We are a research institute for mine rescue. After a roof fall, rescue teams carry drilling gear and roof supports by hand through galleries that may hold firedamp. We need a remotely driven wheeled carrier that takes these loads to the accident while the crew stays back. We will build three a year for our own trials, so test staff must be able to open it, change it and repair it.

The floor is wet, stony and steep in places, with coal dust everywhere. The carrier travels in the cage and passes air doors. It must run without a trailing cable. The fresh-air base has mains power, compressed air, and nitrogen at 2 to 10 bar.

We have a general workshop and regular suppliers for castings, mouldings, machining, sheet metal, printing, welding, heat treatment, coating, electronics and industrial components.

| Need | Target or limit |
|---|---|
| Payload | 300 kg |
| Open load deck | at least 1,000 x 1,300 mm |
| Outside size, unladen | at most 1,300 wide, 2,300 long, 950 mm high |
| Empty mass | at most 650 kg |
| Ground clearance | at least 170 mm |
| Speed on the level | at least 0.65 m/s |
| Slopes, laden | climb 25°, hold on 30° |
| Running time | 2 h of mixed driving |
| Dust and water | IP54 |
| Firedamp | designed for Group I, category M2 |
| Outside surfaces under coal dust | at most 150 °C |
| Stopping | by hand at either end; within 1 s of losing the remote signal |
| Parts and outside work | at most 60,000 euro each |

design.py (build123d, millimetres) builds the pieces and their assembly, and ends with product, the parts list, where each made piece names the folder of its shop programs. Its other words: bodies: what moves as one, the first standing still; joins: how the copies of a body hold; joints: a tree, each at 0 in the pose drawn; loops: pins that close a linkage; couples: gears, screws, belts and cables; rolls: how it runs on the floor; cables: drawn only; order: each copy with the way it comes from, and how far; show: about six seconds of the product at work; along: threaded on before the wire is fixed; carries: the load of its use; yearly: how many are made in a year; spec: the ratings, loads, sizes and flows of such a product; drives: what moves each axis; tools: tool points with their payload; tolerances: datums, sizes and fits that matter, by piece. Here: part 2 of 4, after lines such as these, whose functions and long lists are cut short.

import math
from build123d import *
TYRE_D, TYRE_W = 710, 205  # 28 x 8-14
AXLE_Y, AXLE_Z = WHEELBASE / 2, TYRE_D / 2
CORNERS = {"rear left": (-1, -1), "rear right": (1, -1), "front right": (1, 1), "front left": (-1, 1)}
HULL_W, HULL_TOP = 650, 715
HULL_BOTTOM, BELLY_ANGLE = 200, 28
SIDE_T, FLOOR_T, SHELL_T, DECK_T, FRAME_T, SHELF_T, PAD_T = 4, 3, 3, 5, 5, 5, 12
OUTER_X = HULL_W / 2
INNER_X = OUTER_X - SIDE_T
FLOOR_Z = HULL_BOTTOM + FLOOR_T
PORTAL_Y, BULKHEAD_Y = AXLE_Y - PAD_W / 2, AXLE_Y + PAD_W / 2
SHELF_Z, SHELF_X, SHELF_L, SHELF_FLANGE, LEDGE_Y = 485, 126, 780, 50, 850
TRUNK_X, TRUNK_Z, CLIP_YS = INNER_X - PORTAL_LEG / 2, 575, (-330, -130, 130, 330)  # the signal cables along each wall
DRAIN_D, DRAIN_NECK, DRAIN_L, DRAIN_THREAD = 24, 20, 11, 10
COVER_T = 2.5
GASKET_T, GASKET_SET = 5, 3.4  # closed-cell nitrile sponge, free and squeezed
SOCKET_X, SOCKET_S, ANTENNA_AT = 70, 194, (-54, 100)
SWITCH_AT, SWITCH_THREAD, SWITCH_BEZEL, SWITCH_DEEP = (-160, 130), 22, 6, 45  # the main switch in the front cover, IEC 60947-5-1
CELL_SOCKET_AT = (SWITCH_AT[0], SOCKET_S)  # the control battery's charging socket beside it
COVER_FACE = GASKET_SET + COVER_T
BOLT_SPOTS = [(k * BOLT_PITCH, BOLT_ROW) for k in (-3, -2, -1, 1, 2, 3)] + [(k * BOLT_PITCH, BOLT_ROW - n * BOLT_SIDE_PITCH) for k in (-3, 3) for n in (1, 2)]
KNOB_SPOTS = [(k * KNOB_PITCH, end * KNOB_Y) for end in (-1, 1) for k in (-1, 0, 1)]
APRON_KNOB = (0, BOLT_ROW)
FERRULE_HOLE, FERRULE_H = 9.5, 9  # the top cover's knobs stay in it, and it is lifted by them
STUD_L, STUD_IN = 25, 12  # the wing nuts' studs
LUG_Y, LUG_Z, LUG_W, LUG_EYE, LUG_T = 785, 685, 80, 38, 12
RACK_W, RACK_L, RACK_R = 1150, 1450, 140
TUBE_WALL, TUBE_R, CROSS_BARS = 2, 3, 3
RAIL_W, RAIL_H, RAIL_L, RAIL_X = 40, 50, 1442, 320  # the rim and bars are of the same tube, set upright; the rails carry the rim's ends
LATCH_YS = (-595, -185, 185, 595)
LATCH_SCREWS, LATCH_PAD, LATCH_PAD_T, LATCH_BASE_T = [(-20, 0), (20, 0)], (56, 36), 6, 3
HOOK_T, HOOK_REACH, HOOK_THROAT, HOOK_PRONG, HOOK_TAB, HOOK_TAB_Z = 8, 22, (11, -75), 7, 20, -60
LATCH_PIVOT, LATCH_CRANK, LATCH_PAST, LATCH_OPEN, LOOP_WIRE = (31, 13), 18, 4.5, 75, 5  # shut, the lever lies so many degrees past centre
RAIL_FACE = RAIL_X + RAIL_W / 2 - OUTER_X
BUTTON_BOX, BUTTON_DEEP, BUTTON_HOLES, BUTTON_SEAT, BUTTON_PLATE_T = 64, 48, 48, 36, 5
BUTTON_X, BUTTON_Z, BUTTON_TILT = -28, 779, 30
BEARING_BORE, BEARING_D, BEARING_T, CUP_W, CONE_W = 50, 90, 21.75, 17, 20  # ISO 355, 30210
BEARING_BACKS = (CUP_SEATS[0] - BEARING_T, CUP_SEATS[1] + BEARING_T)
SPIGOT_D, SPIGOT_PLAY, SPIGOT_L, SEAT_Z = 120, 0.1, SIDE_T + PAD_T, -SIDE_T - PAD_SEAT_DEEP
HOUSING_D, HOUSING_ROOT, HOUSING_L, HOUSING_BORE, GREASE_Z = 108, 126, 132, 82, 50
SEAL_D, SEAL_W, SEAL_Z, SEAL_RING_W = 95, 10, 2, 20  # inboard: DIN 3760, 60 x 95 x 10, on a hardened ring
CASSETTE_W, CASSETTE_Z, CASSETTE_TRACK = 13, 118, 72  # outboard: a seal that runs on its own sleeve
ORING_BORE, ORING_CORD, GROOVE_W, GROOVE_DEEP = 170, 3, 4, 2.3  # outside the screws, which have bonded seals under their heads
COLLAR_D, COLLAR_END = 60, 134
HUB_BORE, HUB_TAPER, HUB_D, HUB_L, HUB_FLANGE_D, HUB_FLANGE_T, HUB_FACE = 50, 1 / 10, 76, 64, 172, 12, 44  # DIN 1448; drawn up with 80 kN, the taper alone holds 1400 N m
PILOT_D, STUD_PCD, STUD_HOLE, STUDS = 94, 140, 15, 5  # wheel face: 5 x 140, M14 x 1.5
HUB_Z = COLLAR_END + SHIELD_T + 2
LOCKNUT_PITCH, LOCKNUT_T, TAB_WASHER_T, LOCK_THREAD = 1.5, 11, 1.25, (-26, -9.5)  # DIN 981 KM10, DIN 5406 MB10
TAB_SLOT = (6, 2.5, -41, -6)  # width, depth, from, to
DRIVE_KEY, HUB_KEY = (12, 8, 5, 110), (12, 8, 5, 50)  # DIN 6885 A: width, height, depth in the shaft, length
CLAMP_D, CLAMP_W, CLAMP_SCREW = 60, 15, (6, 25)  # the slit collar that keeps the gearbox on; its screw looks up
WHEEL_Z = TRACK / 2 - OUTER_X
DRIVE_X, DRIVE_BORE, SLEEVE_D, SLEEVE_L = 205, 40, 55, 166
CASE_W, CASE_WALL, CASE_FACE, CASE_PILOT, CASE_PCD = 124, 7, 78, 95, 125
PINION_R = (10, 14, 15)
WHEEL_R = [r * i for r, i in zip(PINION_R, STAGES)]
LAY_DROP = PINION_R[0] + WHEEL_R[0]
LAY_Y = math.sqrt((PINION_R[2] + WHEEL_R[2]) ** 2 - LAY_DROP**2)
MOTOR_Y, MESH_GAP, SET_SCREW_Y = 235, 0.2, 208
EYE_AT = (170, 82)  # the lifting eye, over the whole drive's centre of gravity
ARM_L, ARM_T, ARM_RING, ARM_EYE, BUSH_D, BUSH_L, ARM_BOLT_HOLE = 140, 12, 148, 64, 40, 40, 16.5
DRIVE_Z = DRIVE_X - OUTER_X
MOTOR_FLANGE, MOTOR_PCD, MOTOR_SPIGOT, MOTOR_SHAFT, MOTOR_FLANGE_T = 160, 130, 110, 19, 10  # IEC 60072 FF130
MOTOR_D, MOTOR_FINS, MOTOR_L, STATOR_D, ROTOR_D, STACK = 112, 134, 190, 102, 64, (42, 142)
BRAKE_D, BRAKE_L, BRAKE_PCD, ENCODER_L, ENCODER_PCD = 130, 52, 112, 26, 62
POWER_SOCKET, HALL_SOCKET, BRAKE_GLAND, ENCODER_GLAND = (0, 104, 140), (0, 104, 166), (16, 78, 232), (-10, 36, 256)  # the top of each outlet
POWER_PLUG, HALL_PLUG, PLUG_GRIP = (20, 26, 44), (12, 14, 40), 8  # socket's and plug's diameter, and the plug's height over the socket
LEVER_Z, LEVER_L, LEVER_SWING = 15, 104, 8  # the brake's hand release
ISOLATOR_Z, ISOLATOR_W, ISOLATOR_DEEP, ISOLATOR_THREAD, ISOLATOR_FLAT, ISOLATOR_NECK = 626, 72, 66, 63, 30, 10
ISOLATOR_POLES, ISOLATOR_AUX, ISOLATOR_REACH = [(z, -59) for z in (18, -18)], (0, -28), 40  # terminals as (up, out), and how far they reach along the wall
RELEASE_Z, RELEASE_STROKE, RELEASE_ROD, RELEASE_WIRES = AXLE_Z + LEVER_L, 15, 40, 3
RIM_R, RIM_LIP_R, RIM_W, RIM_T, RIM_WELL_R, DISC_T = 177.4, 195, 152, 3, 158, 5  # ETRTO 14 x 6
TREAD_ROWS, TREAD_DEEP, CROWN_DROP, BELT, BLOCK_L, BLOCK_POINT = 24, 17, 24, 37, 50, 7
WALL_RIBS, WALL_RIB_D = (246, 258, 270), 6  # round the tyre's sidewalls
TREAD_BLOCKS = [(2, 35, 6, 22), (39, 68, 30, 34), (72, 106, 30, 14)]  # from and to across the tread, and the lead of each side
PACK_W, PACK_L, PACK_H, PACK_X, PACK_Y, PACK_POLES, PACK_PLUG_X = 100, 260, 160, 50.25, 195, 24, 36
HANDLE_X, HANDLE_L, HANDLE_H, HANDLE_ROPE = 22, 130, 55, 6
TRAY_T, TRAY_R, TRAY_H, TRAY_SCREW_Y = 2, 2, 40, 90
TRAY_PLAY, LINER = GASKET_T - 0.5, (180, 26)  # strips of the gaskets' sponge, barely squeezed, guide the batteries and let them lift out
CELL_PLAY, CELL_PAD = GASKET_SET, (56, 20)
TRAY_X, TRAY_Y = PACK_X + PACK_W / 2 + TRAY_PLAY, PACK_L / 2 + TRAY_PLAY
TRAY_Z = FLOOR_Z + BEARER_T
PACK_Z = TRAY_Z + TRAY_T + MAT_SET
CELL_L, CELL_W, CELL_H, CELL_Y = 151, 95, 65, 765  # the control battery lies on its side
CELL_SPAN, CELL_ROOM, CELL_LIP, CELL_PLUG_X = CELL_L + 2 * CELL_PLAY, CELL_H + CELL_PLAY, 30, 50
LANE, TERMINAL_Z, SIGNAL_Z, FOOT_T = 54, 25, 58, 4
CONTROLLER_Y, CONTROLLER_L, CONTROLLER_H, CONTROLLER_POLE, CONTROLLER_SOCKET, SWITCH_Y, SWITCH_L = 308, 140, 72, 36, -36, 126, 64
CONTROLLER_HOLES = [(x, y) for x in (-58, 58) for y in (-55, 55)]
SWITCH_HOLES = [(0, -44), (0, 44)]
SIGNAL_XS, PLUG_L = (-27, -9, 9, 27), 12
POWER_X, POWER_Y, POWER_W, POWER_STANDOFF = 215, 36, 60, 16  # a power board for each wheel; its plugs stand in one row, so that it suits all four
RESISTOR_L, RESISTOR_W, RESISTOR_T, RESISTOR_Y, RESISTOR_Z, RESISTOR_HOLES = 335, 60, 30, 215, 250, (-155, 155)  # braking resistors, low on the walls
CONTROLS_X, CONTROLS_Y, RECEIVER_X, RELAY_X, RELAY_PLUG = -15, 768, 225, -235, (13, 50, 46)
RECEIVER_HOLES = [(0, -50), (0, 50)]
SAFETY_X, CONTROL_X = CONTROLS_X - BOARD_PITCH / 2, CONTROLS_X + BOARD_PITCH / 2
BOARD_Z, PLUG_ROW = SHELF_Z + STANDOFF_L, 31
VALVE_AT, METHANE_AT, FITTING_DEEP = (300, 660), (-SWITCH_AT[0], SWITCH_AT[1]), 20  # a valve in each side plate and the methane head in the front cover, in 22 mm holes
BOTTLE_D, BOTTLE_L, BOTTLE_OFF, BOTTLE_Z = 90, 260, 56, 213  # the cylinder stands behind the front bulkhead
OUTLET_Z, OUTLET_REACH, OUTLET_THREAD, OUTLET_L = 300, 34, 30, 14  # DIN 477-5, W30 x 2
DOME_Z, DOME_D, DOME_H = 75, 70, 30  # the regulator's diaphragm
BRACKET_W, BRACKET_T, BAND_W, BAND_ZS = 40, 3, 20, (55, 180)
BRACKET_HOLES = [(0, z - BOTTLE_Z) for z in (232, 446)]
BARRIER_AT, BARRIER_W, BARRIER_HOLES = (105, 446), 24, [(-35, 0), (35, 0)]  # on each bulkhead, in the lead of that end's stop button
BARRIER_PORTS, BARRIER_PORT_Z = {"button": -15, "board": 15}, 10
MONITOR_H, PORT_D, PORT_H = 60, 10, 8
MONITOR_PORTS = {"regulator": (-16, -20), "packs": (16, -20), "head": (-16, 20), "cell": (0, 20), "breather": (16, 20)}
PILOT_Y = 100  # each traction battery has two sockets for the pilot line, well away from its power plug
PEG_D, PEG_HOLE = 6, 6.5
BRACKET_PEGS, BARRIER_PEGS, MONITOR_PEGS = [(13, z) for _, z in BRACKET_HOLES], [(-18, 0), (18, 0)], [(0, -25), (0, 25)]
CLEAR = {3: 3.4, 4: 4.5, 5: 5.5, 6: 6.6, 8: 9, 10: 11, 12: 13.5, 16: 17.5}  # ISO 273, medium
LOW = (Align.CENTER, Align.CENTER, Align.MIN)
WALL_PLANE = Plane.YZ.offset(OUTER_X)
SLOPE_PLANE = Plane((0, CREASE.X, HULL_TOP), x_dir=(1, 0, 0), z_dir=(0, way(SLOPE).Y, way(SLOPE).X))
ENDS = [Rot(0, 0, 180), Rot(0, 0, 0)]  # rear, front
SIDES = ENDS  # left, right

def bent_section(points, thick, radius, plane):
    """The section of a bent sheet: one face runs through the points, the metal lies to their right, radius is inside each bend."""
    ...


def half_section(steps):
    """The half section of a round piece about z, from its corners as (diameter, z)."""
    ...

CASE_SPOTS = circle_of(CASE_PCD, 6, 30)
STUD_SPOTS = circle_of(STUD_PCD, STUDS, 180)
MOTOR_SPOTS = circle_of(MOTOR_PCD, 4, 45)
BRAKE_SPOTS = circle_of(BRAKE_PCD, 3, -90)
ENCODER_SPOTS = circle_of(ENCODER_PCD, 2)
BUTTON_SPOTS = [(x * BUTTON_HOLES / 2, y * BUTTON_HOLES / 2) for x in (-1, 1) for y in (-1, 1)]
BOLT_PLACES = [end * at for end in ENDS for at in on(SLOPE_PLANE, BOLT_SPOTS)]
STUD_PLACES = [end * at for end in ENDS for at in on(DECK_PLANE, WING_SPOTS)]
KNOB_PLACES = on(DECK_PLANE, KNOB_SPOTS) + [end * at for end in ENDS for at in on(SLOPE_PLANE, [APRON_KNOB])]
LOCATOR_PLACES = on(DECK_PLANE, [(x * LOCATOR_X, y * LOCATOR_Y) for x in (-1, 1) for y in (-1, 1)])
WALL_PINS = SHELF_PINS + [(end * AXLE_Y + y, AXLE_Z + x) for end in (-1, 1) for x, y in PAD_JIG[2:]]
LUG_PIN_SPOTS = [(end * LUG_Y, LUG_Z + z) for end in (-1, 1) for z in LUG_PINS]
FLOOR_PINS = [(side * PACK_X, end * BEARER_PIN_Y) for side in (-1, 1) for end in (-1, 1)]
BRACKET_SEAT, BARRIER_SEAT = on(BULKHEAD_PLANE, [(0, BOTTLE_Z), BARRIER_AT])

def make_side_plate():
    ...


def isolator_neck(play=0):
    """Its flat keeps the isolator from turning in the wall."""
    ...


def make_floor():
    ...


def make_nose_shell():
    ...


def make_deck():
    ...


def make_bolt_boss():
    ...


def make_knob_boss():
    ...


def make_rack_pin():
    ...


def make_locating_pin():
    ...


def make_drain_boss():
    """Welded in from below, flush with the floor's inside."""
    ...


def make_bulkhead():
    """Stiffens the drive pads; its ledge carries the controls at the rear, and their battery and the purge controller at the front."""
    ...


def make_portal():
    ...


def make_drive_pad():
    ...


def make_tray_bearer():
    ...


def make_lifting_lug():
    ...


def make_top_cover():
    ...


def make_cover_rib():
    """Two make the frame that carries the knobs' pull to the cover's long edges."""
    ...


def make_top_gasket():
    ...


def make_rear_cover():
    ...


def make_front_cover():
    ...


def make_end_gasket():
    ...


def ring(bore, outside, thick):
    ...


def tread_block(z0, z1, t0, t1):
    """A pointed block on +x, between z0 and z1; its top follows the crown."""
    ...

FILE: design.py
def make_tyre():
    half, bead, foot = TYRE_W / 2, RIM_W / 2, TYRE_D / 2 - TREAD_DEEP
    shoulder = foot - CROWN_DROP
    blocks = [tread_block(*sizes) for sizes in TREAD_BLOCKS]
    with BuildPart() as tyre:
        with BuildSketch(Plane.XZ):
            with BuildLine():
                Polyline((foot, 0), (foot, BELT), (foot - 8, 70), (shoulder, 91), (shoulder - 38, half - 4))
                ThreePointArc((shoulder - 38, half - 4), (240, half - 3), (RIM_LIP_R + 4, bead + 5))
                Polyline((RIM_LIP_R + 4, bead + 5), (RIM_LIP_R - 3, bead), (RIM_R + 3, bead), (RIM_R, bead - 3), (RIM_R, bead - 15), (RIM_LIP_R + 2, bead - 12))
                ThreePointArc((RIM_LIP_R + 2, bead - 12), (256, half - 12), (shoulder - 8, 78))
                Polyline((shoulder - 8, 78), (foot - 12, 40), (foot - 12, 0))
                mirror(about=Plane.XZ)
            make_face()
            with Locations(*[(r, side * (half - WALL_RIB_D / 2)) for r in WALL_RIBS for side in (-1, 1)]):
                Circle(WALL_RIB_D / 2)
        revolve(axis=Axis.Z)
        with PolarLocations(0, TREAD_ROWS):
            add(blocks + [block.rotate(Axis.X, 180) for block in blocks])
    return tyre.part


def make_rim():
    bead, face = RIM_W / 2, HUB_Z + HUB_FACE - WHEEL_Z
    band = [(RIM_LIP_R, bead + 12), (RIM_LIP_R - 6, bead), (RIM_R, bead), (RIM_R, 48), (RIM_WELL_R, 38), (RIM_WELL_R, -22), (RIM_R, -36), (RIM_R, -bead), (RIM_LIP_R - 6, -bead), (RIM_LIP_R, -bead - 12)]
    dish = [(PILOT_D / 2, face + DISC_T), (92, face + DISC_T), (112, face + 14), (RIM_WELL_R - 1, 14)]
    with BuildPart() as rim:
        revolve(bent_section(band, RIM_T, 1.5, Plane.XZ), Axis.Z)
        revolve(bent_section(dish, DISC_T, 8, Plane.XZ), Axis.Z)
        with Locations(*STUD_SPOTS):
            Hole(16 / 2)
        with Locations((0, 0, face)):
            Cone(PILOT_D / 2 + 1, PILOT_D / 2 - 1, 2, align=LOW, mode=Mode.SUBTRACT)
        with Locations(Pos(RIM_R - 15, 0, 43) * Rot(0, -30, 0)):
            Cylinder(5, 34, align=LOW)  # valve
    return rim.part


def make_wheel_stud():
    with BuildPart() as stud:
        revolve(half_section([(0, -5), (22, -5), (22, 0), (STUD_HOLE + 0.04, 0), (STUD_HOLE + 0.04, HUB_FLANGE_T - 1), (14, HUB_FLANGE_T), (14, 39), (12, 40), (0, 40)]), Axis.Z)
    return stud.part


# Bought: bearings and what goes with them; a bearing's back, on the cone, stands on z = 0


def make_bearing_cup():
    with BuildPart() as cup:
        revolve(half_section([(BEARING_D, BEARING_T - CUP_W), (BEARING_D, BEARING_T - 1), (BEARING_D - 2, BEARING_T), (76, BEARING_T), (85.5, BEARING_T - CUP_W)]), Axis.Z)
    return cup.part


def make_bearing_cone():
    """With its rollers and cage."""
    with BuildPart() as cone:
        revolve(half_section([(BEARING_BORE + 2, 0), (68, 0), (68, 3), (80, 3), (85.4, BEARING_T - CUP_W), (77.4, CONE_W - 1), (62, CONE_W - 1), (62, CONE_W), (BEARING_BORE + 2, CONE_W), (BEARING_BORE, CONE_W - 1), (BEARING_BORE, 1)]), Axis.Z)
    return cone.part


def make_shaft_seal():
    with BuildPart() as seal:
        revolve(half_section([(SEAL_D - 2, 0), (SEAL_D + 0.04, 1), (SEAL_D + 0.04, SEAL_W), (COLLAR_D, SEAL_W), (COLLAR_D, SEAL_W - 1), (COLLAR_D + 3, 6), (COLLAR_D, 2.5), (COLLAR_D + 2, 1), (COLLAR_D + 7, 1), (COLLAR_D + 8, 7), (SEAL_D - 6, 7), (SEAL_D - 6, 0)]), Axis.Z)
    return seal.part


def make_seal_ring():
    with BuildPart() as track:
        add(ring(BEARING_BORE, COLLAR_D, SEAL_RING_W))
        chamfer(track.edges().filter_by(GeomType.CIRCLE), 0.6)
    return track.part


def make_cassette_seal():
    """Drawn free: its rubber rim is 0.3 over the bore, and its lip 2.4 under the sleeve."""
    lip = CASSETTE_TRACK - 2.4
    with BuildPart() as case:
        revolve(half_section([(SEAL_D - 2, 0), (SEAL_D + 0.3, 1), (SEAL_D + 0.3, CASSETTE_W), (SEAL_D - 5, CASSETTE_W), (SEAL_D - 5, 3), (lip + 12, 3), (lip + 8, 7), (lip, 7), (lip, 5), (lip + 8, 0)]), Axis.Z)
    return case.part


def make_cassette_sleeve():
    with BuildPart() as sleeve:
        revolve(half_section([(COLLAR_D - 0.04, 1), (CASSETTE_TRACK, 1), (CASSETTE_TRACK, CASSETTE_W - 3), (SEAL_D - 6, CASSETTE_W - 3), (SEAL_D - 6, CASSETTE_W), (COLLAR_D - 0.04, CASSETTE_W)]), Axis.Z)
    return sleeve.part


def grease_fitting(head):
    """An M6 fitting whose hexagon stands on z = 0, under a head given as (diameter, z)."""
    with BuildPart() as fitting:
        with BuildSketch():
            RegularPolygon(3.5, 6, major_radius=False)
        extrude(amount=3)
        revolve(half_section([(0, -5.5), (6, -5.5), (6, 3), *head, (0, head[-1][1])]), Axis.Z)
    return fitting.part


def make_shaft_collar():
    """Slit along +y; its screw comes from +x."""
    seat, out = CLAMP_SCREW
    with BuildPart() as collar:
        add(ring(DRIVE_BORE, CLAMP_D, CLAMP_W))
        Box(1.5, CLAMP_D, CLAMP_W, align=(Align.CENTER, Align.MIN, Align.MIN), mode=Mode.SUBTRACT)
        with Locations(Plane.YZ.offset(CLAMP_D / 2)), Locations((out, CLAMP_W / 2)):
            CounterBoreHole(6 / 2, 5.2, CLAMP_D / 2 - seat)  # M6
            Hole(CLEAR[6] / 2, CLAMP_D / 2)
    return collar.part


def make_o_ring():
    with BuildPart() as o_ring:
        Torus((ORING_BORE + ORING_CORD) / 2, ORING_CORD / 2)
    return o_ring.part


def make_locknut():
    with BuildPart() as locknut:
        revolve(half_section([(BEARING_BORE, 0), (61, 0), (70, 2.5), (70, LOCKNUT_T), (BEARING_BORE, LOCKNUT_T)]), Axis.Z)
        with PolarLocations(35, 4):
            Box(5, 6, LOCKNUT_T, align=LOW, mode=Mode.SUBTRACT)
    return locknut.part


def make_tab_washer():
    with BuildPart() as washer:
        with BuildSketch():
            Circle(61 / 2)
            with PolarLocations(32, 13):
                Rectangle(10, 5.5)
            Circle(BEARING_BORE / 2 + 0.1, mode=Mode.SUBTRACT)
            with Locations((BEARING_BORE / 2, 0)):
                Rectangle(2 * TAB_SLOT[1] - 0.6, TAB_SLOT[0] - 0.2)
        extrude(amount=TAB_WASHER_T)
    return washer.part


def key(wide, high, deep, length):
    with BuildPart() as bar:
        with BuildSketch(Plane.YZ.offset(-deep)):
            SlotOverall(length, wide, rotation=90)
        extrude(amount=high)
    return bar.part


def make_arm_bush():
    with BuildPart() as bush:
        half = [(16.2, BUSH_L / 2), (26, BUSH_L / 2), (26, 17), (BUSH_D - 4, 14), (BUSH_D - 1, 14), (BUSH_D + 0.08, 13)]
        revolve(half_section(half + [(d, -z) for d, z in half[::-1]]), Axis.Z)
    return bush.part


# Bought: gearbox. Its gears are drawn as their pitch surfaces

TO_MOTOR = Plane((0, 0, 0), x_dir=(-1, 0, 0), z_dir=(0, 1, 0))


def make_gearbox_case():
    def outline(inset):
        with BuildSketch(Plane.YZ) as sketch:
            top, low, end = WHEEL_R[2] + 12 - inset, -LAY_DROP - WHEEL_R[1] - 12 + inset, 195 - inset
            Polygon((-top, low), (end, low), (end, 50 - inset), (70 - inset / 3, top), (-top, top), align=None)
            fillet(sketch.vertices().group_by(Axis.X)[0], 70 - inset)
            fillet(sketch.vertices().group_by(Axis.X)[-1], 22 - inset)
        return sketch.sketch

    with BuildPart() as case:
        extrude(outline(0), CASE_W / 2, both=True)
        with Locations(Plane.YZ):
            Cylinder(75, 2 * CASE_FACE)
            Cylinder(CASE_PILOT / 2 - 0.03, 2 * CASE_FACE + 6)
            with Locations((LAY_Y, -LAY_DROP)):
                Cylinder(30, CASE_W + 16)
        with Locations(TO_MOTOR.offset(190)):
            Cylinder(42, MOTOR_Y - 190, align=LOW)
        with Locations(TO_MOTOR.offset(MOTOR_Y - 16)):
            Cylinder(MOTOR_FLANGE / 2, 16, align=LOW)
        with BuildSketch(Plane.XY.offset(WHEEL_R[2] + 12)):
            with Locations((0, 30)):
                RegularPolygon(10, 6)  # oil plug
        extrude(amount=8)
        with Locations((0, *EYE_AT)):
            Torus(17.5, 5, rotation=(0, 90, 0))  # DIN 580, M10
            with Locations((0, 0, -24)):
                Cylinder(12.5, 16)
        extrude(outline(CASE_WALL), CASE_W / 2 - CASE_WALL, both=True, mode=Mode.SUBTRACT)
        with Locations((0, 148, -LAY_DROP)):
            Box(CASE_W - CASE_WALL, 16, 50)  # the bevel shaft's bearing bridge
        with Locations(Plane.YZ):
            Hole(SLEEVE_D / 2 + 0.05)
            with Locations((LAY_Y, -LAY_DROP)):
                Cylinder(12.55, CASE_W + 0.2, mode=Mode.SUBTRACT)
        with Locations(TO_MOTOR.offset(130).location * Pos(0, -LAY_DROP)):
            Cylinder(10.05, 62.1, align=LOW, mode=Mode.SUBTRACT)
        with Locations(Plane.ZY.location * Pos(0, SET_SCREW_Y)):
            Cylinder(4.5, 50, align=LOW, mode=Mode.SUBTRACT)  # the way to the set screw
        with Locations(TO_MOTOR.offset(MOTOR_Y)):
            Hole(MOTOR_SPIGOT / 2, 4)
            Hole(16.05, 50)
            with Locations(*MOTOR_SPOTS):
                Hole(8 / 2, 16)  # M8
        with Locations(*[(side * CASE_FACE, y, z) for side in (-1, 1) for z, y in CASE_SPOTS]):
            Cylinder(10 / 2, 36, rotation=(0, 90, 0), mode=Mode.SUBTRACT)  # M10
    return case.part


def make_gearbox_output():
    r, end = WHEEL_R[2] - MESH_GAP, SLEEVE_L / 2
    with BuildPart() as output:
        steps = [(DRIVE_BORE + 2, -end), (SLEEVE_D, -end), (SLEEVE_D, 20), (2 * r, 20), (2 * r, 50), (SLEEVE_D, 50), (SLEEVE_D, end), (DRIVE_BORE + 2, end), (DRIVE_BORE, end - 1), (DRIVE_BORE, 1 - end)]
        revolve(half_section(steps).rotate(Axis.Y, 90), Axis.X)
        Box(SLEEVE_L, DRIVE_KEY[0], DRIVE_BORE / 2 + 3.3, align=LOW, mode=Mode.SUBTRACT)
    return output.part


def make_gearbox_layshaft():
    pinion, heel, toe = 2 * (PINION_R[2] - MESH_GAP), 2 * WHEEL_R[1], 2 * WHEEL_R[1] * 2 / 3
    with BuildPart() as shaft:
        steps = [(0, -CASE_W / 2), (25, -CASE_W / 2), (25, -30), (heel, -24), (heel, -PINION_R[1] - MESH_GAP), (toe, -PINION_R[1] * 2 / 3 - MESH_GAP), (25, -PINION_R[1]),
                 (25, 18), (pinion, 18), (pinion, 52), (25, 52), (25, CASE_W / 2), (0, CASE_W / 2)]
        revolve(half_section(steps), Axis.Z)
    return shaft.part


def make_gearbox_bevel_shaft():
    heel, toe, wheel = LAY_Y + WHEEL_R[1], LAY_Y + WHEEL_R[1] * 2 / 3, 2 * (WHEEL_R[0] - MESH_GAP)
    with BuildPart() as shaft:
        revolve(half_section([(0, toe), (PINION_R[1] * 4 / 3, toe), (2 * PINION_R[1], heel), (26, 139.9), (20, 139.9), (20, 160), (wheel, 160), (wheel, 180), (20, 180), (20, 192), (0, 192)]), Axis.Z)
    return shaft.part


def make_gearbox_input():
    with BuildPart() as sleeve:
        revolve(half_section([(0, 159), (2 * PINION_R[0], 159), (2 * PINION_R[0], 189), (32, 189), (32, MOTOR_Y - 5), (MOTOR_SHAFT, MOTOR_Y - 5), (MOTOR_SHAFT, MOTOR_Y - 42), (0, MOTOR_Y - 42)]), Axis.Z)
        with Locations((0, 0, MOTOR_Y - 42)):
            Box(6, MOTOR_SHAFT / 2 + 2.8, 42, align=(Align.CENTER, Align.MIN, Align.MIN), mode=Mode.SUBTRACT)
        with Locations(Plane.YZ.location * Pos(0, SET_SCREW_Y)):
            Cylinder(6 / 2, 20, align=LOW, mode=Mode.SUBTRACT)  # M6
    return sleeve.part


# Bought: motor, brake and encoder


def make_motor_case():
    with BuildPart() as case:
        revolve(half_section([(0, -3.5), (MOTOR_SPIGOT - 0.04, -3.5), (MOTOR_SPIGOT - 0.04, 0), (MOTOR_FLANGE, 0), (MOTOR_FLANGE, MOTOR_FLANGE_T), (MOTOR_D, MOTOR_FLANGE_T),
                              (MOTOR_D, MOTOR_L - 16), (MOTOR_FINS, MOTOR_L - 16), (MOTOR_FINS, MOTOR_L), (0, MOTOR_L)]), Axis.Z)
        with BuildSketch(Plane.XY.offset(MOTOR_FLANGE_T)):
            with PolarLocations((MOTOR_D + MOTOR_FINS) / 4 - 1, 4), Locations((0, 0), (-2, -14), (-2, 14), (-6, -27), (-6, 27)):
                Rectangle((MOTOR_FINS - MOTOR_D) / 2, 4)
        extrude(amount=MOTOR_L - 20)
        with Locations((0, 72, 150)):
            Box(62, 44, 60)  # terminal box
        for top, plug in ((POWER_SOCKET, POWER_PLUG), (HALL_SOCKET, HALL_PLUG)):
            with Locations(top):
                Cylinder(plug[0] / 2, 20, rotation=(90, 0, 0), align=LOW)
        with Locations((0, 0, 14)):
            Cylinder(STATOR_D / 2, MOTOR_L - 32, align=LOW, mode=Mode.SUBTRACT)
        Hole(10.05)
        with Locations(*MOTOR_SPOTS):
            Hole(CLEAR[8] / 2, MOTOR_FLANGE_T)
            with Locations((0, 0, MOTOR_FLANGE_T)):
                Cylinder(8, MOTOR_L, align=LOW, mode=Mode.SUBTRACT)
        with Locations(*[(x, y, MOTOR_L) for x, y in BRAKE_SPOTS]):
            Hole(6 / 2, 13)  # M6
    return case.part


def make_motor_stator():
    a, b, bore = *STACK, ROTOR_D + 1.6
    with BuildPart() as stator:
        revolve(half_section([(bore, a), (72, a), (72, a - 18), (94, a - 18), (94, a), (STATOR_D, a), (STATOR_D, b), (94, b), (94, b + 18), (72, b + 18), (72, b), (bore, b)]), Axis.Z)
    return stator.part


def make_motor_rotor():
    a, b, tail = *STACK, MOTOR_L + BRAKE_L
    with BuildPart() as rotor:
        revolve(half_section([(0, -40), (MOTOR_SHAFT - 1, -40), (MOTOR_SHAFT, -39.5), (MOTOR_SHAFT, -4), (20, -4), (20, 14.1), (26, 14.1), (26, a), (ROTOR_D, a), (ROTOR_D, b), (26, b), (26, MOTOR_L - 18.1),
                              (20, MOTOR_L - 18.1), (20, MOTOR_L + 2), (15, MOTOR_L + 2), (15, tail + 4), (12, tail + 4), (12, tail + 19.5), (11, tail + 20), (0, tail + 20)]), Axis.Z)
        with Locations((0, 0, -22)):
            Box(6, MOTOR_SHAFT / 2 + 2.5, 30, align=(Align.CENTER, Align.MIN, Align.CENTER))  # key for the gearbox
        with Locations((0, 0, MOTOR_L + 13)):
            Box(5, 9.5, 18, align=(Align.CENTER, Align.MIN, Align.CENTER))  # key for the brake
    return rotor.part


def make_brake():
    with BuildPart() as brake:
        revolve(half_section([(40, 0), (BRAKE_D, 0), (BRAKE_D, 5), (BRAKE_D - 4, 5), (BRAKE_D - 4, 22), (BRAKE_D, 22), (BRAKE_D, BRAKE_L - 2), (BRAKE_D - 4, BRAKE_L), (24, BRAKE_L), (24, 26), (40, 26), (40, 14), (98, 14), (98, 5), (40, 5)]), Axis.Z)
        with Locations(Pos(BRAKE_GLAND) * Pos(0, 0, -MOTOR_L)):
            Cylinder(6, 20, rotation=(90, 0, 0), align=LOW)
        with BuildSketch(Plane.XY.offset(BRAKE_L - 6)):  # the ear that holds the release cable's sheath
            with Locations((0, LEVER_L + 8)):
                Rectangle(12, LEVER_L - 50, align=(Align.CENTER, Align.MAX))
            with Locations((0, LEVER_L)):
                Circle(2.7, mode=Mode.SUBTRACT)
        extrude(amount=4)
        with Locations(*[Rot(0, 0, turn) * Plane.YZ.offset(BRAKE_D / 2).location * Pos(0, LEVER_Z) for turn in (0, 180)]):
            Hole(4.05, 10)
        with Locations(*BRAKE_SPOTS):
            Hole(CLEAR[6] / 2)
        with Locations(*[(x, y, BRAKE_L) for x, y in ENCODER_SPOTS]):
            Hole(4 / 2, 11)  # M4
    return brake.part


def make_brake_lever():
    """The hand release: a stirrup on two pins. Pulled toward the tail, it lifts the armature off the disc."""
    r = BRAKE_D / 2 + 3
    with BuildPart() as lever:
        with BuildSketch(Plane.XY.offset(LEVER_Z)):
            Circle(r + 4)
            Circle(r, mode=Mode.SUBTRACT)
            split(bisect_by=Plane.XZ.offset(6), keep=Keep.BOTTOM)
        extrude(amount=5, both=True)
        with Locations((0, r + 1, LEVER_Z)):
            Box(12, LEVER_L + 7 - r, 6, align=(Align.CENTER, Align.MIN, Align.CENTER))
        with Locations(*[Rot(0, 0, turn) * Plane.YZ.offset(r - 12).location * Pos(0, LEVER_Z) for turn in (0, 180)]):
            Cylinder(4, 14, align=LOW)
    return lever.part


def motor_plug(socket, d, high):
    """A straight plug with its coupling sleeve; the socket's top is z = 0."""
    with BuildPart() as plug:
        revolve(half_section([(socket, -PLUG_GRIP), (d, -PLUG_GRIP), (d, high - 14), (d * 0.6, high), (0, high), (0, 0), (socket, 0)]), Axis.Z)
    return plug.part


def make_brake_disc():
    with BuildPart() as disc:
        revolve(half_section([(15, 2), (34, 2), (34, 5.1), (95, 5.1), (95, 13.9), (34, 13.9), (34, 24), (15, 24)]), Axis.Z)
        Box(5, 9.8, 24, align=(Align.CENTER, Align.MIN, Align.MIN), mode=Mode.SUBTRACT)
    return disc.part


def make_encoder():
    with BuildPart() as encoder:
        Cylinder(25, ENCODER_L, align=LOW)
        with BuildSketch():
            SlotCenterToCenter(ENCODER_PCD, 14)
        extrude(amount=FOOT_T)
        with Locations(Pos(ENCODER_GLAND) * Pos(0, 0, -MOTOR_L - BRAKE_L)):
            Cylinder(5, 20, rotation=(90, 0, 0), align=LOW)
        Cylinder(17, ENCODER_L - 3, align=LOW, mode=Mode.SUBTRACT)
        with Locations(*ENCODER_SPOTS):
            Hole(CLEAR[4] / 2)
    return encoder.part


# Bought: electrics


def footed(body, foot, holes):
    """A cased unit on a flat foot with holes for M5."""
    with BuildPart() as unit:
        with BuildSketch():
            RectangleRounded(*foot, 4)
        extrude(amount=FOOT_T)
        with BuildSketch():
            RectangleRounded(*body[:2], 5)
        extrude(amount=body[2])
        fillet(unit.edges().group_by(Axis.Z)[-1], 2)
        with Locations(*holes):
            Hole(CLEAR[5] / 2)
    return unit.part


def make_controller():
    """Toward -y: the battery's poles below; power board, Hall sensors, encoder and serial line above. The motor's plug is on top, the resistor's toward +y."""
    with BuildPart() as controller:
        add(footed((100, CONTROLLER_L, CONTROLLER_H), (130, CONTROLLER_L), CONTROLLER_HOLES))
        with BuildSketch(Plane.XZ.offset(CONTROLLER_L / 2)):
            with Locations((-CONTROLLER_POLE, TERMINAL_Z), (CONTROLLER_POLE, TERMINAL_Z)):
                RectangleRounded(16, 16, 3)
            with Locations(*[(x, SIGNAL_Z) for x in SIGNAL_XS]):
                Circle(7)
        extrude(amount=PLUG_L)
        with Locations((0, CONTROLLER_L / 2, TERMINAL_Z)):
            Cylinder(8, PLUG_L, rotation=(-90, 0, 0), align=LOW)
        with Locations((0, CONTROLLER_SOCKET, CONTROLLER_H)):
            Cylinder(POWER_PLUG[1] / 2, PLUG_L, align=LOW)
        with Locations((0, 22, CONTROLLER_H)), GridLocations(14, 1, 6, 1):
            Box(3, 80, 8, align=LOW)
    return controller.part

def make_braking_resistor():
    """Its back, z = 0, lies on the wall; the thermal switch's socket looks toward -x."""
    with BuildPart() as resistor:
        Box(RESISTOR_L, RESISTOR_W, RESISTOR_T, align=LOW)
        with Locations((0, 0, RESISTOR_T)), GridLocations(1, 8, 1, 7):
            Box(RESISTOR_L, 3, 4, mode=Mode.SUBTRACT)
        with Locations(*[(x, 0) for x in RESISTOR_HOLES]):
            Cylinder(6 / 2, 12, align=LOW, mode=Mode.SUBTRACT)  # M6
        with Locations((-RESISTOR_L / 2, 0, RESISTOR_T / 2)):
            Cylinder(PORT_D / 2, PORT_H, rotation=(0, -90, 0), align=LOW)
    return resistor.part


def make_contactor():
    with BuildPart() as contactor:
        add(footed((44, SWITCH_L - 8, 52), (26, 102), SWITCH_HOLES))
        with Locations((0, 0, TERMINAL_Z)):
            Box(16, SWITCH_L, 16)
        Cylinder(6, SIGNAL_Z + 4, align=LOW)  # plug for the coil and the auxiliary contact
    return contactor.part


def make_fuse():
    with BuildPart() as holder:
        add(footed((28, SWITCH_L - 8, 38), (22, 102), SWITCH_HOLES))
        with Locations((0, 0, TERMINAL_Z)):
            Box(16, SWITCH_L, 16)
    return holder.part


def switch_shaft(d, deep):
    """It goes down from z = 0, and its collar keeps it in its switch."""
    return [(0, -deep), (d + 3, -deep), (d + 3, 3 - deep), (d, 3 - deep), (d, 0)]


def shaft_room(d, deep, stroke=0):
    with BuildPart() as room:
        revolve(half_section([(0, -deep - 1), (d + 3.4, -deep - 1), (d + 3.4, 3.1 - deep + stroke), (d + 0.2, 3.1 - deep + stroke), (d + 0.2, 0), (0, 0)]), Axis.Z)
    return room.part


def make_isolator():
    """Its neck goes through the wall, whose outside is z = 0; y is up. Each pole has its two studs on one side."""
    with BuildPart() as isolator:
        with BuildSketch(Plane.XY.offset(-SIDE_T)):
            RectangleRounded(ISOLATOR_W, ISOLATOR_W, 6)
        extrude(amount=-ISOLATOR_DEEP)
        extrude(Pos(0, 0, -SIDE_T) * isolator_neck(), SIDE_T + ISOLATOR_NECK)
        with Locations(*[(0, *at) for at in ISOLATOR_POLES]):
            Box(2 * ISOLATOR_REACH, 16, 16)
        with Locations((0, *ISOLATOR_AUX)):
            Cylinder(6, 2 * ISOLATOR_REACH, rotation=(0, 90, 0))  # auxiliary contact
        add(Pos(0, 0, ISOLATOR_NECK) * shaft_room(12, 19), mode=Mode.SUBTRACT)
    return isolator.part


def turn_knob(d, long, wide, high, shaft, deep):
    """A switch's moving part: a disc with a grip, on a shaft."""
    with BuildPart() as knob:
        revolve(half_section([*switch_shaft(shaft, deep), (d, 0), (d, high / 3), (0, high / 3)]), Axis.Z)
        with BuildSketch():
            SlotOverall(long, wide)
        extrude(amount=high)
    return knob.part


def panel_body(deep, stroke=0):
    """The fixed part of a control for a 22 mm hole, whose shaft goes so deep."""
    with BuildPart() as body:
        revolve(half_section([(0, -SWITCH_DEEP), (19, -SWITCH_DEEP), (19, -14), (SWITCH_THREAD, -14), (SWITCH_THREAD, 0), (30, 0), (30, SWITCH_BEZEL - 1), (28, SWITCH_BEZEL), (0, SWITCH_BEZEL)]), Axis.Z)
        add(Pos(0, 0, SWITCH_BEZEL) * shaft_room(8, deep, stroke), mode=Mode.SUBTRACT)
    return body.part


def make_brake_release():
    with BuildPart() as body:
        add(panel_body(RELEASE_ROD, RELEASE_STROKE))
        with BuildSketch(Plane.XY.offset(-SWITCH_DEEP)):
            SlotCenterToCenter(2 * RELEASE_WIRES, 5.5)  # both cables leave here
        extrude(amount=SWITCH_DEEP + SWITCH_BEZEL - RELEASE_ROD, mode=Mode.SUBTRACT)
    return body.part


def make_release_handle():
    with BuildPart() as handle:
        revolve(half_section([*switch_shaft(8, RELEASE_ROD), (14, 0), (14, 24), (0, 24)]), Axis.Z)
        with BuildSketch(Plane.XY.offset(16)):
            SlotOverall(70, 14)
        extrude(amount=10)
    return handle.part


def make_traction_battery():
    with BuildPart() as pack:
        with BuildSketch():
            RectangleRounded(PACK_W, PACK_L, 6)
        extrude(amount=PACK_H)
        fillet(pack.edges().group_by(Axis.Z)[-1], 3)
        with Locations((PACK_PLUG_X, 0, PACK_H)):
            Box(18, 2 * PACK_POLES, 24, align=LOW)  # keyed power plug
        with Locations((PACK_PLUG_X, -PILOT_Y, PACK_H), (PACK_PLUG_X, PILOT_Y, PACK_H)):
            Cylinder(PORT_D / 2, PORT_H, align=LOW)
        for x in (-HANDLE_X, HANDLE_X):  # a rope handle on each side of the strap
            with BuildLine() as rope:
                FilletPolyline(*[(x, end * HANDLE_L / 2, PACK_H + z) for end, z in ((-1, -5), (-1, HANDLE_H), (1, HANDLE_H), (1, -5))], radius=25)
            with BuildSketch(Plane(rope.wire() @ 0, z_dir=rope.wire() % 0)):
                Circle(HANDLE_ROPE / 2)
            sweep(path=rope.wire())
    return pack.part


def make_control_battery():
    with BuildPart() as pack:
        Box(CELL_L, CELL_W, CELL_H, align=LOW)
        fillet(pack.edges(), 3)
        with Locations(*[(side * CELL_PLUG_X, -CELL_W / 2, CELL_H / 2) for side in (-1, 1)]):
            Box(20, 2 * PLUG_L, 14)  # output and charging plugs
        with Locations((CELL_PLUG_X, CELL_W / 2, CELL_H / 2)):
            Cylinder(PORT_D / 2, PORT_H, rotation=(-90, 0, 0), align=LOW)  # pilot socket
    return pack.part


def make_receiver():
    with BuildPart() as receiver:
        add(footed((56, 80, 30), (40, 114), RECEIVER_HOLES))
        with Locations((0, -25), (0, PLUG_ROW)):
            Cylinder(5, 38, align=LOW)
    return receiver.part


def make_safety_relay():
    with BuildPart() as relay:
        add(footed((45, 84, 90), (28, 114), RECEIVER_HOLES))
        with Locations(RELAY_PLUG):
            Box(12, 10, 28, align=(Align.CENTER, Align.MAX, Align.CENTER))
    return relay.part


def make_stop_box():
    with BuildPart() as box:
        with BuildSketch():
            RectangleRounded(BUTTON_BOX, BUTTON_BOX, 7)
        extrude(amount=BUTTON_DEEP)
        fillet(box.edges().group_by(Axis.Z)[-1], 2.5)
        with BuildSketch(Plane.XY.offset(30)):
            Rectangle(BUTTON_BOX, BUTTON_BOX)
            RectangleRounded(BUTTON_BOX - 1.6, BUTTON_BOX - 1.6, 6.2, mode=Mode.SUBTRACT)
        extrude(amount=1, mode=Mode.SUBTRACT)  # the lid's seam
        Cylinder(15, BUTTON_DEEP + 8, align=LOW)
        with Locations((0, 0, BUTTON_DEEP + 8)):
            Hole(11.1, 24)  # IEC 60947-5-1, 22 mm
        with Locations(*[(x, y, BUTTON_DEEP) for x, y in BUTTON_SPOTS]):
            CounterBoreHole(CLEAR[4] / 2, 4.2, BUTTON_DEEP - BUTTON_SEAT)
    return box.part


def make_stop_gland():
    with BuildPart() as gland:
        with BuildSketch():
            RegularPolygon(8.5, 6, major_radius=False)
        extrude(amount=4)
        revolve(half_section([(0, 4), (16, 4), (16, 13), (11, 20), (0, 20)]), Axis.Z)
    return gland.part


def make_stop_mushroom():
    with BuildPart() as mushroom:
        Cylinder(11, 26, align=LOW)
        with Locations((0, 0, 26)):
            Cylinder(20, 12, align=LOW)
        fillet(mushroom.edges().group_by(Axis.Z)[-1], 7)
    return mushroom.part


def make_panel_socket():
    with BuildPart() as socket:
        with BuildSketch():
            RegularPolygon(9, 6, major_radius=False)
        extrude(amount=3)
        revolve(half_section([(0, -11), (16, -11), (16, 0), (12, 0), (12, 11), (0, 11)]), Axis.Z)
    return socket.part


def make_shrouded_socket():
    """The female half of an M12 connector: its thread is inside, and no finger reaches its contacts."""
    with BuildPart() as socket:
        with BuildSketch():
            RegularPolygon(9, 6, major_radius=False)
        extrude(amount=3)
        revolve(half_section([(0, -11), (16, -11), (16, 11), (12, 11), (12, 3), (0, 3)]), Axis.Z)
    return socket.part


def make_socket_cap():
    with BuildPart() as cap:
        revolve(half_section([(12, 0), (15, 0), (15, 11), (12, 13), (0, 13), (0, 8.5), (12, 8.5)]), Axis.Z)
    return cap.part


def make_angled_plug():
    """The cable leaves along +x."""
    with BuildPart() as plug:
        revolve(half_section([(12, 0), (15, 0), (15, 10), (13, 11), (13, 23), (10, 25), (0, 25), (0, 8.5), (12, 8.5)]), Axis.Z)
        with Locations((7, 0, 18)):
            Cylinder(5, 14, rotation=(0, 90, 0))
    return plug.part


def make_antenna():
    with BuildPart() as antenna:
        revolve(half_section([(0, -10), (8, -10), (8, 0), (12, 0), (12, 3), (7, 8), (6, 30), (3.5, 36), (3.5, 80), (0, 80)]), Axis.Z)
    return antenna.part


def make_breather():
    with BuildPart() as breather:
        revolve(half_section([(3, -10), (8, -10), (8, 0), (14, 0), (14, 6), (11, 8), (0, 8), (0, 5), (3, 5)]), Axis.Z)
    return breather.part


def grommet(hole, sheet):
    with BuildPart() as eye:
        revolve(half_section([(hole - 8, -2), (hole, -2), (hole + 2, 0), (hole, 0), (hole, sheet), (hole + 2, sheet), (hole, sheet + 2), (hole - 8, sheet + 2)]), Axis.Z)
    return eye.part


def make_cable_clip():
    """Stands on the wall at x = 0, round cables that run along y."""
    reach = INNER_X - TRUNK_X
    with BuildPart() as clip:
        Box(3, 26, 26, align=(Align.MAX, Align.CENTER, Align.CENTER))
        Box(reach, 10, 8, align=(Align.MAX, Align.CENTER, Align.CENTER))
        with Locations(Pos(-reach, 0, 0) * Rot(90, 0, 0)):
            Cylinder(12, 10)
            Hole(10)
    return clip.part


# Bought: protection against firedamp


def pegs(spots):
    """They stand down from z = 0, and locate a unit on the bulkhead while it is screwed on."""
    with BuildPart() as peg:
        revolve(half_section([(0, 0), (PEG_D, 0), (PEG_D, -3), (PEG_D - 2, -4), (0, -4)]), Axis.Z)
    return [Pos(*at) * peg.part for at in spots]


def make_nitrogen_cylinder():
    """With its valve; the handwheel is on top, and the outlet looks toward -y."""
    with BuildPart() as bottle:
        Cylinder(BOTTLE_D / 2, BOTTLE_L, align=LOW)
        fillet(bottle.edges().filter_by(GeomType.CIRCLE), 26)
        revolve(half_section([(0, BOTTLE_L), (34, BOTTLE_L), (34, OUTLET_Z + 20), (12, OUTLET_Z + 20), (12, OUTLET_Z + 30), (40, OUTLET_Z + 30), (40, OUTLET_Z + 48), (0, OUTLET_Z + 48)]), Axis.Z)
        with Locations((0, 0, OUTLET_Z)):
            Cylinder(OUTLET_THREAD / 2, OUTLET_REACH, rotation=(90, 0, 0), align=LOW)
    return bottle.part


def make_nitrogen_regulator():
    """It seats on the cylinder's outlet at z = 0; y is up. The port on its dome takes the outside pressure, and the gas leaves below."""
    with BuildPart() as regulator:
        revolve(half_section([(0, 0), (OUTLET_THREAD, 0), (OUTLET_THREAD, 1 - OUTLET_L), (40, 1 - OUTLET_L), (40, 6), (26, 6), (26, DOME_Z), (0, DOME_Z)]), Axis.Z)
        with Locations(Pos(0, 0, DOME_Z) * Rot(90, 0, 0)):
            Cylinder(DOME_D / 2, DOME_H)
            Cylinder(PORT_D / 2, DOME_H + 2 * PORT_H)
        with Locations((0, 0, 23)):
            Cylinder(12, 26, rotation=(-90, 0, 0), align=LOW)  # contents gauge
    return regulator.part


def make_cylinder_bracket():
    """Its back, z = 0, lies on the bulkhead; y is up. The cylinder stands on its foot, and a toggle draws each band shut."""
    with BuildPart() as bracket:
        Box(BRACKET_W, BRACKET_HOLES[1][1] + 14, BRACKET_T, align=(Align.CENTER, Align.MIN, Align.MIN))
        Box(BRACKET_W, BRACKET_T, BOTTLE_OFF + BRACKET_W / 2, align=(Align.CENTER, Align.MAX, Align.MIN))
        with BuildSketch(*[Plane.XZ.offset(-z) for z in BAND_ZS]):
            Rectangle(BRACKET_W / 2, BOTTLE_OFF + BOTTLE_D / 2 + 12, align=(Align.CENTER, Align.MIN))
            with Locations((0, BOTTLE_OFF)):
                Circle(BOTTLE_D / 2 + BRACKET_T)
                Circle(BOTTLE_D / 2, mode=Mode.SUBTRACT)
        extrude(amount=BAND_W / 2, both=True)
        with Locations(*BRACKET_HOLES):
            Hole(CLEAR[5] / 2, BRACKET_T)
        add(pegs(BRACKET_PEGS))
    return bracket.part


def make_purge_controller():
    with BuildPart() as monitor:
        add(footed((56, 76, MONITOR_H), (40, 114), RECEIVER_HOLES))
        with Locations((0, 0, MONITOR_H)), Locations(*MONITOR_PORTS.values()):
            Cylinder(PORT_D / 2, PORT_H, align=LOW)
        add(pegs(MONITOR_PEGS))
    return monitor.part


def make_stop_barrier():
    """Its foot, z = 0, earths it to the bulkhead; both plugs look up, along y."""
    with BuildPart() as barrier:
        add(footed((48, BARRIER_W, 30), (84, BARRIER_W - 4), BARRIER_HOLES))
        with Locations(*[(x, BARRIER_W / 2, BARRIER_PORT_Z) for x in BARRIER_PORTS.values()]):
            Cylinder(PORT_D / 2, PORT_H, rotation=(-90, 0, 0), align=LOW)
        add(pegs(BARRIER_PEGS))
    return barrier.part


def wall_fitting(head, bore):
    """For a 22 mm hole: a head given as (diameter, z) on a threaded neck, whose bore is open to the hull."""
    with BuildPart() as fitting:
        revolve(half_section([(0, 0), (bore, 0), (bore, -FITTING_DEEP), (SWITCH_THREAD - 2, -FITTING_DEEP), (SWITCH_THREAD, 1 - FITTING_DEEP), (SWITCH_THREAD, 0), *head, (0, head[-1][1])]), Axis.Z)
    return fitting.part


def make_purge_inlet():
    return wall_fitting([(30, 0), (30, 4), (18, 4), (18, 16), (15, 18)], 5)


def make_relief_valve():
    return wall_fitting([(30, 0), (30, 4), (24, 4), (24, 8), (32, 8), (32, 13), (28, 15)], 16)


def make_methane_head():
    return wall_fitting([(30, 0), (30, 10), (26, 10), (26, 22), (30, 22), (30, 26), (26, 28)], 4)


# Bought: fittings and fasteners


# A latch in (x, z): x is out from the side plate, z up from the hull's top. The lever opens outward, above the tyre
LATCH_FACE = RAIL_FACE + LATCH_PAD_T + LATCH_BASE_T
LOOP_PIN = Vector(LATCH_PIVOT) + (Vector(LATCH_PIVOT) - Vector(HOOK_THROAT)).normalized().rotate(Axis.Z, LATCH_PAST) * LATCH_CRANK


def make_toggle_latch():
    with BuildPart() as base:
        with BuildSketch(Plane.YZ.offset(LATCH_FACE).location * Pos(0, RAIL_H / 2)):
            RectangleRounded(*LATCH_PAD, 4)
            with Locations(*LATCH_SCREWS):
                Circle(CLEAR[5] / 2, mode=Mode.SUBTRACT)
        extrude(amount=-LATCH_BASE_T)
        with BuildSketch(Plane.XZ), Locations(LATCH_PIVOT):
            Rectangle(LATCH_PIVOT[0] - LATCH_FACE, 9, align=(Align.MAX, Align.CENTER))
            Circle(4.5)
            Circle(2.05, mode=Mode.SUBTRACT)
        extrude(amount=4, both=True)
    return base.part


def make_latch_lever():
    # Its heel lies on the base; the safety catch inside it is left out
    with BuildPart() as lever:
        with BuildSketch(Plane.XZ) as outline:
            Polygon(*[(LATCH_FACE + x, z) for x, z in ((1, LATCH_PIVOT[1]), (13, LATCH_PIVOT[1]), (15, 42), (8, 66), (4, 66), (4, 50), (0, 42), (0, 36))], align=None)
            fillet(outline.vertices().sort_by(Axis.X)[-1], 20)
            with Locations(LATCH_PIVOT):
                Circle(6)
            with Locations(LOOP_PIN):
                Circle(LOOP_WIRE / 2 + 0.1, mode=Mode.SUBTRACT)
        extrude(amount=7.5, both=True)
        with Locations((LATCH_PIVOT[0], 0, LATCH_PIVOT[1])):
            Box(20, 8.4, 18, mode=Mode.SUBTRACT)
            Cylinder(2, 15, rotation=(90, 0, 0))
    return lever.part


def make_latch_loop():
    pin, grip = [Vector(x, 0, z) for x, z, *_ in (LOOP_PIN, HOOK_THROAT)]
    with BuildPart() as loop:
        with BuildLine() as wire:
            FilletPolyline(*[p + Vector(0, y, 0) for p, y in ((pin, -12), (grip, -12), (grip, 12), (pin, 12))], radius=6)
        with BuildSketch(Plane(wire.wire() @ 0, z_dir=wire.wire() % 0)):
            Circle(LOOP_WIRE / 2)
        sweep(path=wire.wire())
        with Locations(pin):
            Cylinder(LOOP_WIRE / 2, 20, rotation=(90, 0, 0))
            with Locations((0, -11.4, 0), (0, 11.4, 0)):
                Cylinder(4.5, 7, rotation=(90, 0, 0))  # the nuts that set the loop's length
    return loop.part


def make_rail_plug():
    with BuildPart() as plug:
        with BuildSketch():
            RectangleRounded(RAIL_W, RAIL_H, TUBE_R)
        extrude(amount=4)
        chamfer(plug.edges().group_by(Axis.Z)[-1], 1)
        with BuildSketch():
            RectangleRounded(RAIL_W - 2 * TUBE_WALL, RAIL_H - 2 * TUBE_WALL, TUBE_R - TUBE_WALL)
            Rectangle(RAIL_W - 9, RAIL_H - 9, mode=Mode.SUBTRACT)
        extrude(amount=-14)
    return plug.part


def star_knob(stem):
    """The knob's head over a stem and stud given as (diameter, z), from the tip upward."""
    with BuildPart() as knob:
        with BuildSketch(Plane.XY.offset(10)):
            Circle(12.5)
            with PolarLocations(14.5, 7):
                Circle(3.6, mode=Mode.SUBTRACT)
        extrude(amount=9)
        revolve(half_section([(0, stem[0][1]), *stem, (13, 10), (0, 10)]), Axis.Z)
    return knob.part


def make_star_knob():
    return star_knob([(6, -15), (6, 0), (13, 0)])


def make_captive_knob():
    """Unscrewed, its thread rises into the ferrule and stops under the lip."""
    return star_knob([(6, -11.5), (6, -2), (4.5, -2), (4.5, FERRULE_H), (13, FERRULE_H)])


def make_knob_ferrule():
    with BuildPart() as ferrule:
        revolve(half_section([(7.5, 0.1 - COVER_T), (FERRULE_HOLE + 0.04, 0.1 - COVER_T), (FERRULE_HOLE + 0.04, 0), (13, 0), (13, FERRULE_H), (5.5, FERRULE_H), (5.5, FERRULE_H - 1.2), (7.5, FERRULE_H - 1.2)]), Axis.Z)
    return ferrule.part


def make_wing_nut():
    with BuildPart() as wing_nut:
        Cone(6, 4.8, 7.8, align=LOW)
        with BuildSketch(Plane.XZ):
            Polygon((3, 1), (15, 11), (13.5, 15.6), (10, 15.6), (3, 7.8), align=None)
            mirror(about=Plane.YZ)
        extrude(amount=1.2, both=True)
        Hole(6 / 2)
    return wing_nut.part


def screw(d, length, head, high, shape="cap"):
    """A cap, button or pan head screw of that head diameter, or a hexagon bolt of that width."""
    with BuildPart() as fastener:
        with BuildSketch():
            RegularPolygon(head / 2, 6, major_radius=False) if shape == "hex" else Circle(head / 2)
        extrude(amount=high)
        if shape == "button":
            fillet(fastener.edges().group_by(Axis.Z)[-1], high * 0.8)
        if shape != "hex":
            with BuildSketch(Plane.XY.offset(high)):
                RegularPolygon(d * 0.33, 6, major_radius=False)
            extrude(amount=-high / 2, mode=Mode.SUBTRACT)
        with Locations((0, 0, -length)):
            Cylinder(d / 2, length, align=LOW)
    return fastener.part


def nut(d, flats, high, flange=0):
    with BuildPart() as fastener:
        with BuildSketch():
            RegularPolygon(flats / 2, 6, major_radius=False)
        extrude(amount=high)
        if flange:
            Cylinder(flange / 2, 3, align=LOW)
        Hole(d / 2)
    return fastener.part


def grub(d, length):
    with BuildPart() as fastener:
        Cylinder(d / 2, length, align=(Align.CENTER, Align.CENTER, Align.MAX))
    return fastener.part


# Places
REAR, FRONT = ENDS
AXLES = [Plane((sx * OUTER_X, sy * AXLE_Y, AXLE_Z), x_dir=(0, 0, 1), z_dir=(sx, 0, 0)).location for sx, sy in CORNERS.values()]
GEARBOXES = [Pos(sx * DRIVE_X, sy * AXLE_Y, AXLE_Z) * Rot(0, 0, 90 + 90 * sy) for sx, sy in CORNERS.values()]
MOTORS = [at * TO_MOTOR.offset(MOTOR_Y).location for at in GEARBOXES]
BRAKES = [at * Pos(0, 0, MOTOR_L) for at in MOTORS]
ENCODERS = [at * Pos(0, 0, BRAKE_L) for at in BRAKES]
OVER = Rot(180, 0, 0)
BEARINGS = [at * place for at in AXLES for place in (Pos(0, 0, BEARING_BACKS[0]), Pos(0, 0, BEARING_BACKS[1]) * OVER)]
ARM_Z = DRIVE_Z + CASE_FACE
CONTROLLERS = [Pos(sx * DRIVE_X, sy * CONTROLLER_Y, SHELF_Z) * Rot(0, 0, 90 - 90 * sy) for sx, sy in CORNERS.values()]
CONTACTORS = [Pos(sx * (DRIVE_X + LANE), sy * SWITCH_Y, SHELF_Z) for sx, sy in CORNERS.values()]
FUSES = [Pos(sx * (DRIVE_X - LANE), sy * SWITCH_Y, SHELF_Z) for sx, sy in CORNERS.values()]
POWER_BOARDS = [Pos(sx * POWER_X, sy * POWER_Y, SHELF_Z - SHELF_T + POWER_STANDOFF) * Rot(0, 0, 90 - 90 * sx) for sx, sy in CORNERS.values()]
WALLS = [side * WALL_PLANE.location for side in SIDES]
ISOLATORS, RELEASES = [[at * Pos(0, z) for at in WALLS] for z in (ISOLATOR_Z, RELEASE_Z)]
RESISTORS = [WALLS[sx > 0] * Pos(sx * sy * RESISTOR_Y, RESISTOR_Z, -SIDE_T) * Rot(0, 0, 90 - 90 * sx * sy) * OVER for sx, sy in CORNERS.values()]
GREASE_PORTS = [[at * Rot(0, 0, turn) * Plane.YZ.offset(HOUSING_D / 2).location * Pos(0, GREASE_Z) for at in AXLES] for turn in (0, 180)]
PACKS = [Pos(sx * PACK_X, sy * PACK_Y, PACK_Z) * Rot(0, 0, 90 - 90 * sx) for sx, sy in CORNERS.values()]
STRAPS = [Pos(sx * PACK_X, sy * PACK_Y, TRAY_Z) * Rot(0, 0, 90) for sx, sy in CORNERS.values()]
TRAYS = [end * Pos(0, PACK_Y, TRAY_Z) for end in ENDS]
LUGS = [at * Pos(y, LUG_Z) for at in WALLS for y in (-LUG_Y, LUG_Y)]
LATCHES = [side * Pos(OUTER_X, y, HULL_TOP) for side in SIDES for y in LATCH_YS]
LATCH_PADS = [at * Pos(RAIL_FACE, 0, RAIL_H / 2) * Plane.YZ.location for at in LATCHES]
RAILS = [side * Pos(RAIL_X, 0, HULL_TOP + RAIL_H / 2) for side in SIDES]
BUTTON_PLATES = [Pos(BUTTON_X, -RACK_L / 2, BUTTON_Z) * Plane.XZ.location * Rot(0, 0, -BUTTON_TILT), Pos(BUTTON_X, RACK_L / 2, BUTTON_Z) * TO_MOTOR.location * Rot(0, 0, BUTTON_TILT - 90)]
BUTTONS = [at * Pos(0, 0, BUTTON_PLATE_T) for at in BUTTON_PLATES]
STOP_GLANDS = [at * Pos(0, -BUTTON_BOX / 2, 16) * Rot(90, 0, 0) for at in BUTTONS]
APRONS = [end * SLOPE_PLANE.offset(COVER_FACE).location for end in ENDS]
STOP_SOCKETS = [APRONS[0] * Pos(-SOCKET_X, SOCKET_S), APRONS[1] * Pos(SOCKET_X, SOCKET_S) * Rot(0, 0, -90)]
CHARGE_SOCKETS = [APRONS[0] * Pos(SOCKET_X, SOCKET_S), APRONS[1] * Pos(-SOCKET_X, SOCKET_S)]
CELL_SOCKET = APRONS[1] * Pos(*CELL_SOCKET_AT)
SOCKETS = [at for pair in zip(STOP_SOCKETS, CHARGE_SOCKETS) for at in pair] + [CELL_SOCKET]
MAIN_SWITCH = APRONS[1] * Pos(*SWITCH_AT)
UNDER_COVER = Pos(0, 0, -COVER_T) * OVER
CONTROLS = REAR * Pos(CONTROLS_X, CONTROLS_Y, SHELF_Z)
SAFETY_BOARD, CONTROL_BOARD = BOARDS = [REAR * Pos(x, CONTROLS_Y, BOARD_Z) for x in (SAFETY_X, CONTROL_X)]
RECEIVER, RELAY = [REAR * Pos(x, CONTROLS_Y, SHELF_Z) for x in (RECEIVER_X, RELAY_X)]
CELL = Pos(0, CELL_Y, SHELF_Z)
BOTTLE = Pos(0, BULKHEAD_Y - BOTTLE_OFF, BOTTLE_Z)
REGULATOR = BOTTLE * Pos(0, -OUTLET_REACH, OUTLET_Z) * Plane.XZ.location
BARRIERS = [end * BARRIER_SEAT for end in ENDS]
VALVES = [at * Pos(*VALVE_AT) for at in WALLS]  # in at the rear left, out at the front right
METHANE_HEAD = APRONS[1] * Pos(*METHANE_AT)


def walls(x, y, z):
    """A place on each wall of a box, looking inward, with its long way level."""
    return [Rot(0, 0, turn) * Pos(0, reach, z) * Plane.XZ.location for turn, reach in ((0, y), (90, x), (180, y), (270, x))]


LINERS = [at * wall for at in TRAYS for wall in walls(TRAY_X, TRAY_Y, TRAY_H - 1 - LINER[1] / 2)]
CELL_PADS = [CELL * at for at in walls(CELL_SPAN / 2, CELL_W / 2 + CELL_PLAY, CELL_H - 3 - CELL_PAD[1] / 2) + [Pos(side * CELL_PLUG_X, 0, CELL_ROOM) * Rot(0, 0, 90) * OVER for side in (-1, 1)]]


def each(places, shape, spots=((0, 0),), z=0, turn=Rot(0, 0, 0)):
    """Copies of a shape at the spots of every place, z above it."""
    return [at * Pos(x, y, z) * turn * shape for at in places for x, y in spots]


if __name__ == "__main__":
    here = [Pos()]
    m3, m5, m6, pin = screw(3, 6, 5.6, 2.4, "button"), screw(5, 10, 8.5, 5), screw(6, 10, 10.5, 3.3, "button"), make_locating_pin()
    assembly = Compound(children=[
        *each([side * Plane.YZ.offset(INNER_X).location for side in SIDES], make_side_plate()),  # Side plate
        make_floor(),  # Floor-1
        *each(ENDS, make_nose_shell()),  # Nose shell
        make_deck(),  # Deck-1
        *each(BOLT_PLACES, make_bolt_boss(), z=GASKET_SET),  # Bolt boss
        *each(KNOB_PLACES + STUD_PLACES, make_knob_boss(), z=GASKET_SET),  # Knob boss
        *each(LOCATOR_PLACES, make_rack_pin()),  # Rack pin
        *each(ENDS, make_bulkhead()),  # Bulkhead
        *each([end * Pos(0, PORTAL_Y, FLOOR_Z) * Plane.XZ.location for end in ENDS], make_portal()),  # Portal
        *each(AXLES, make_drive_pad(), z=-SPIGOT_L),  # Drive pad
        *each(SIDES, make_tray_bearer(), [(PACK_X, 0)], FLOOR_Z),  # Tray bearer
        *each(LUGS, make_lifting_lug()),  # Lifting lug
        *(each(WALLS, pin, WALL_PINS, 0, OVER) + each(WALLS, pin, LUG_PIN_SPOTS, LUG_T, OVER) + each(here, pin, FLOOR_PINS, HULL_BOTTOM)),  # Locating pin
        Pos(0, 0, FLOOR_Z) * make_drain_boss(),  # Drain boss-1
        Pos(0, 0, FLOOR_Z - DRAIN_L) * OVER * grub(DRAIN_THREAD, 10),  # Drain plug-1
        Pos(0, 0, HULL_TOP) * make_top_gasket(),  # Top gasket-1
        Pos(0, 0, HULL_TOP + GASKET_SET) * make_top_cover(),  # Top cover-1
        *each(ENDS, make_cover_rib(), z=HULL_TOP + GASKET_SET),  # Cover rib
        *each(ENDS, make_end_gasket()),  # End gasket
        REAR * make_rear_cover(),  # Rear cover-1
        FRONT * make_front_cover(),  # Front cover-1
        *each(STUD_PLACES, grub(6, STUD_L), z=GASKET_SET + STUD_L - STUD_IN),  # Cover stud
        *each(STUD_PLACES, make_wing_nut(), z=COVER_FACE),  # Wing nut
        *each(APRONS, ring(8.4, 16, 1.6), BOLT_SPOTS),  # Cover washer
        *each(APRONS, screw(8, 16, 13, 5.3, "hex"), BOLT_SPOTS, 1.6),  # Cover bolt
        *each(APRONS, make_star_knob(), [APRON_KNOB]),  # Star knob
        *each(here, make_knob_ferrule(), KNOB_SPOTS, HULL_TOP + COVER_FACE),  # Knob ferrule
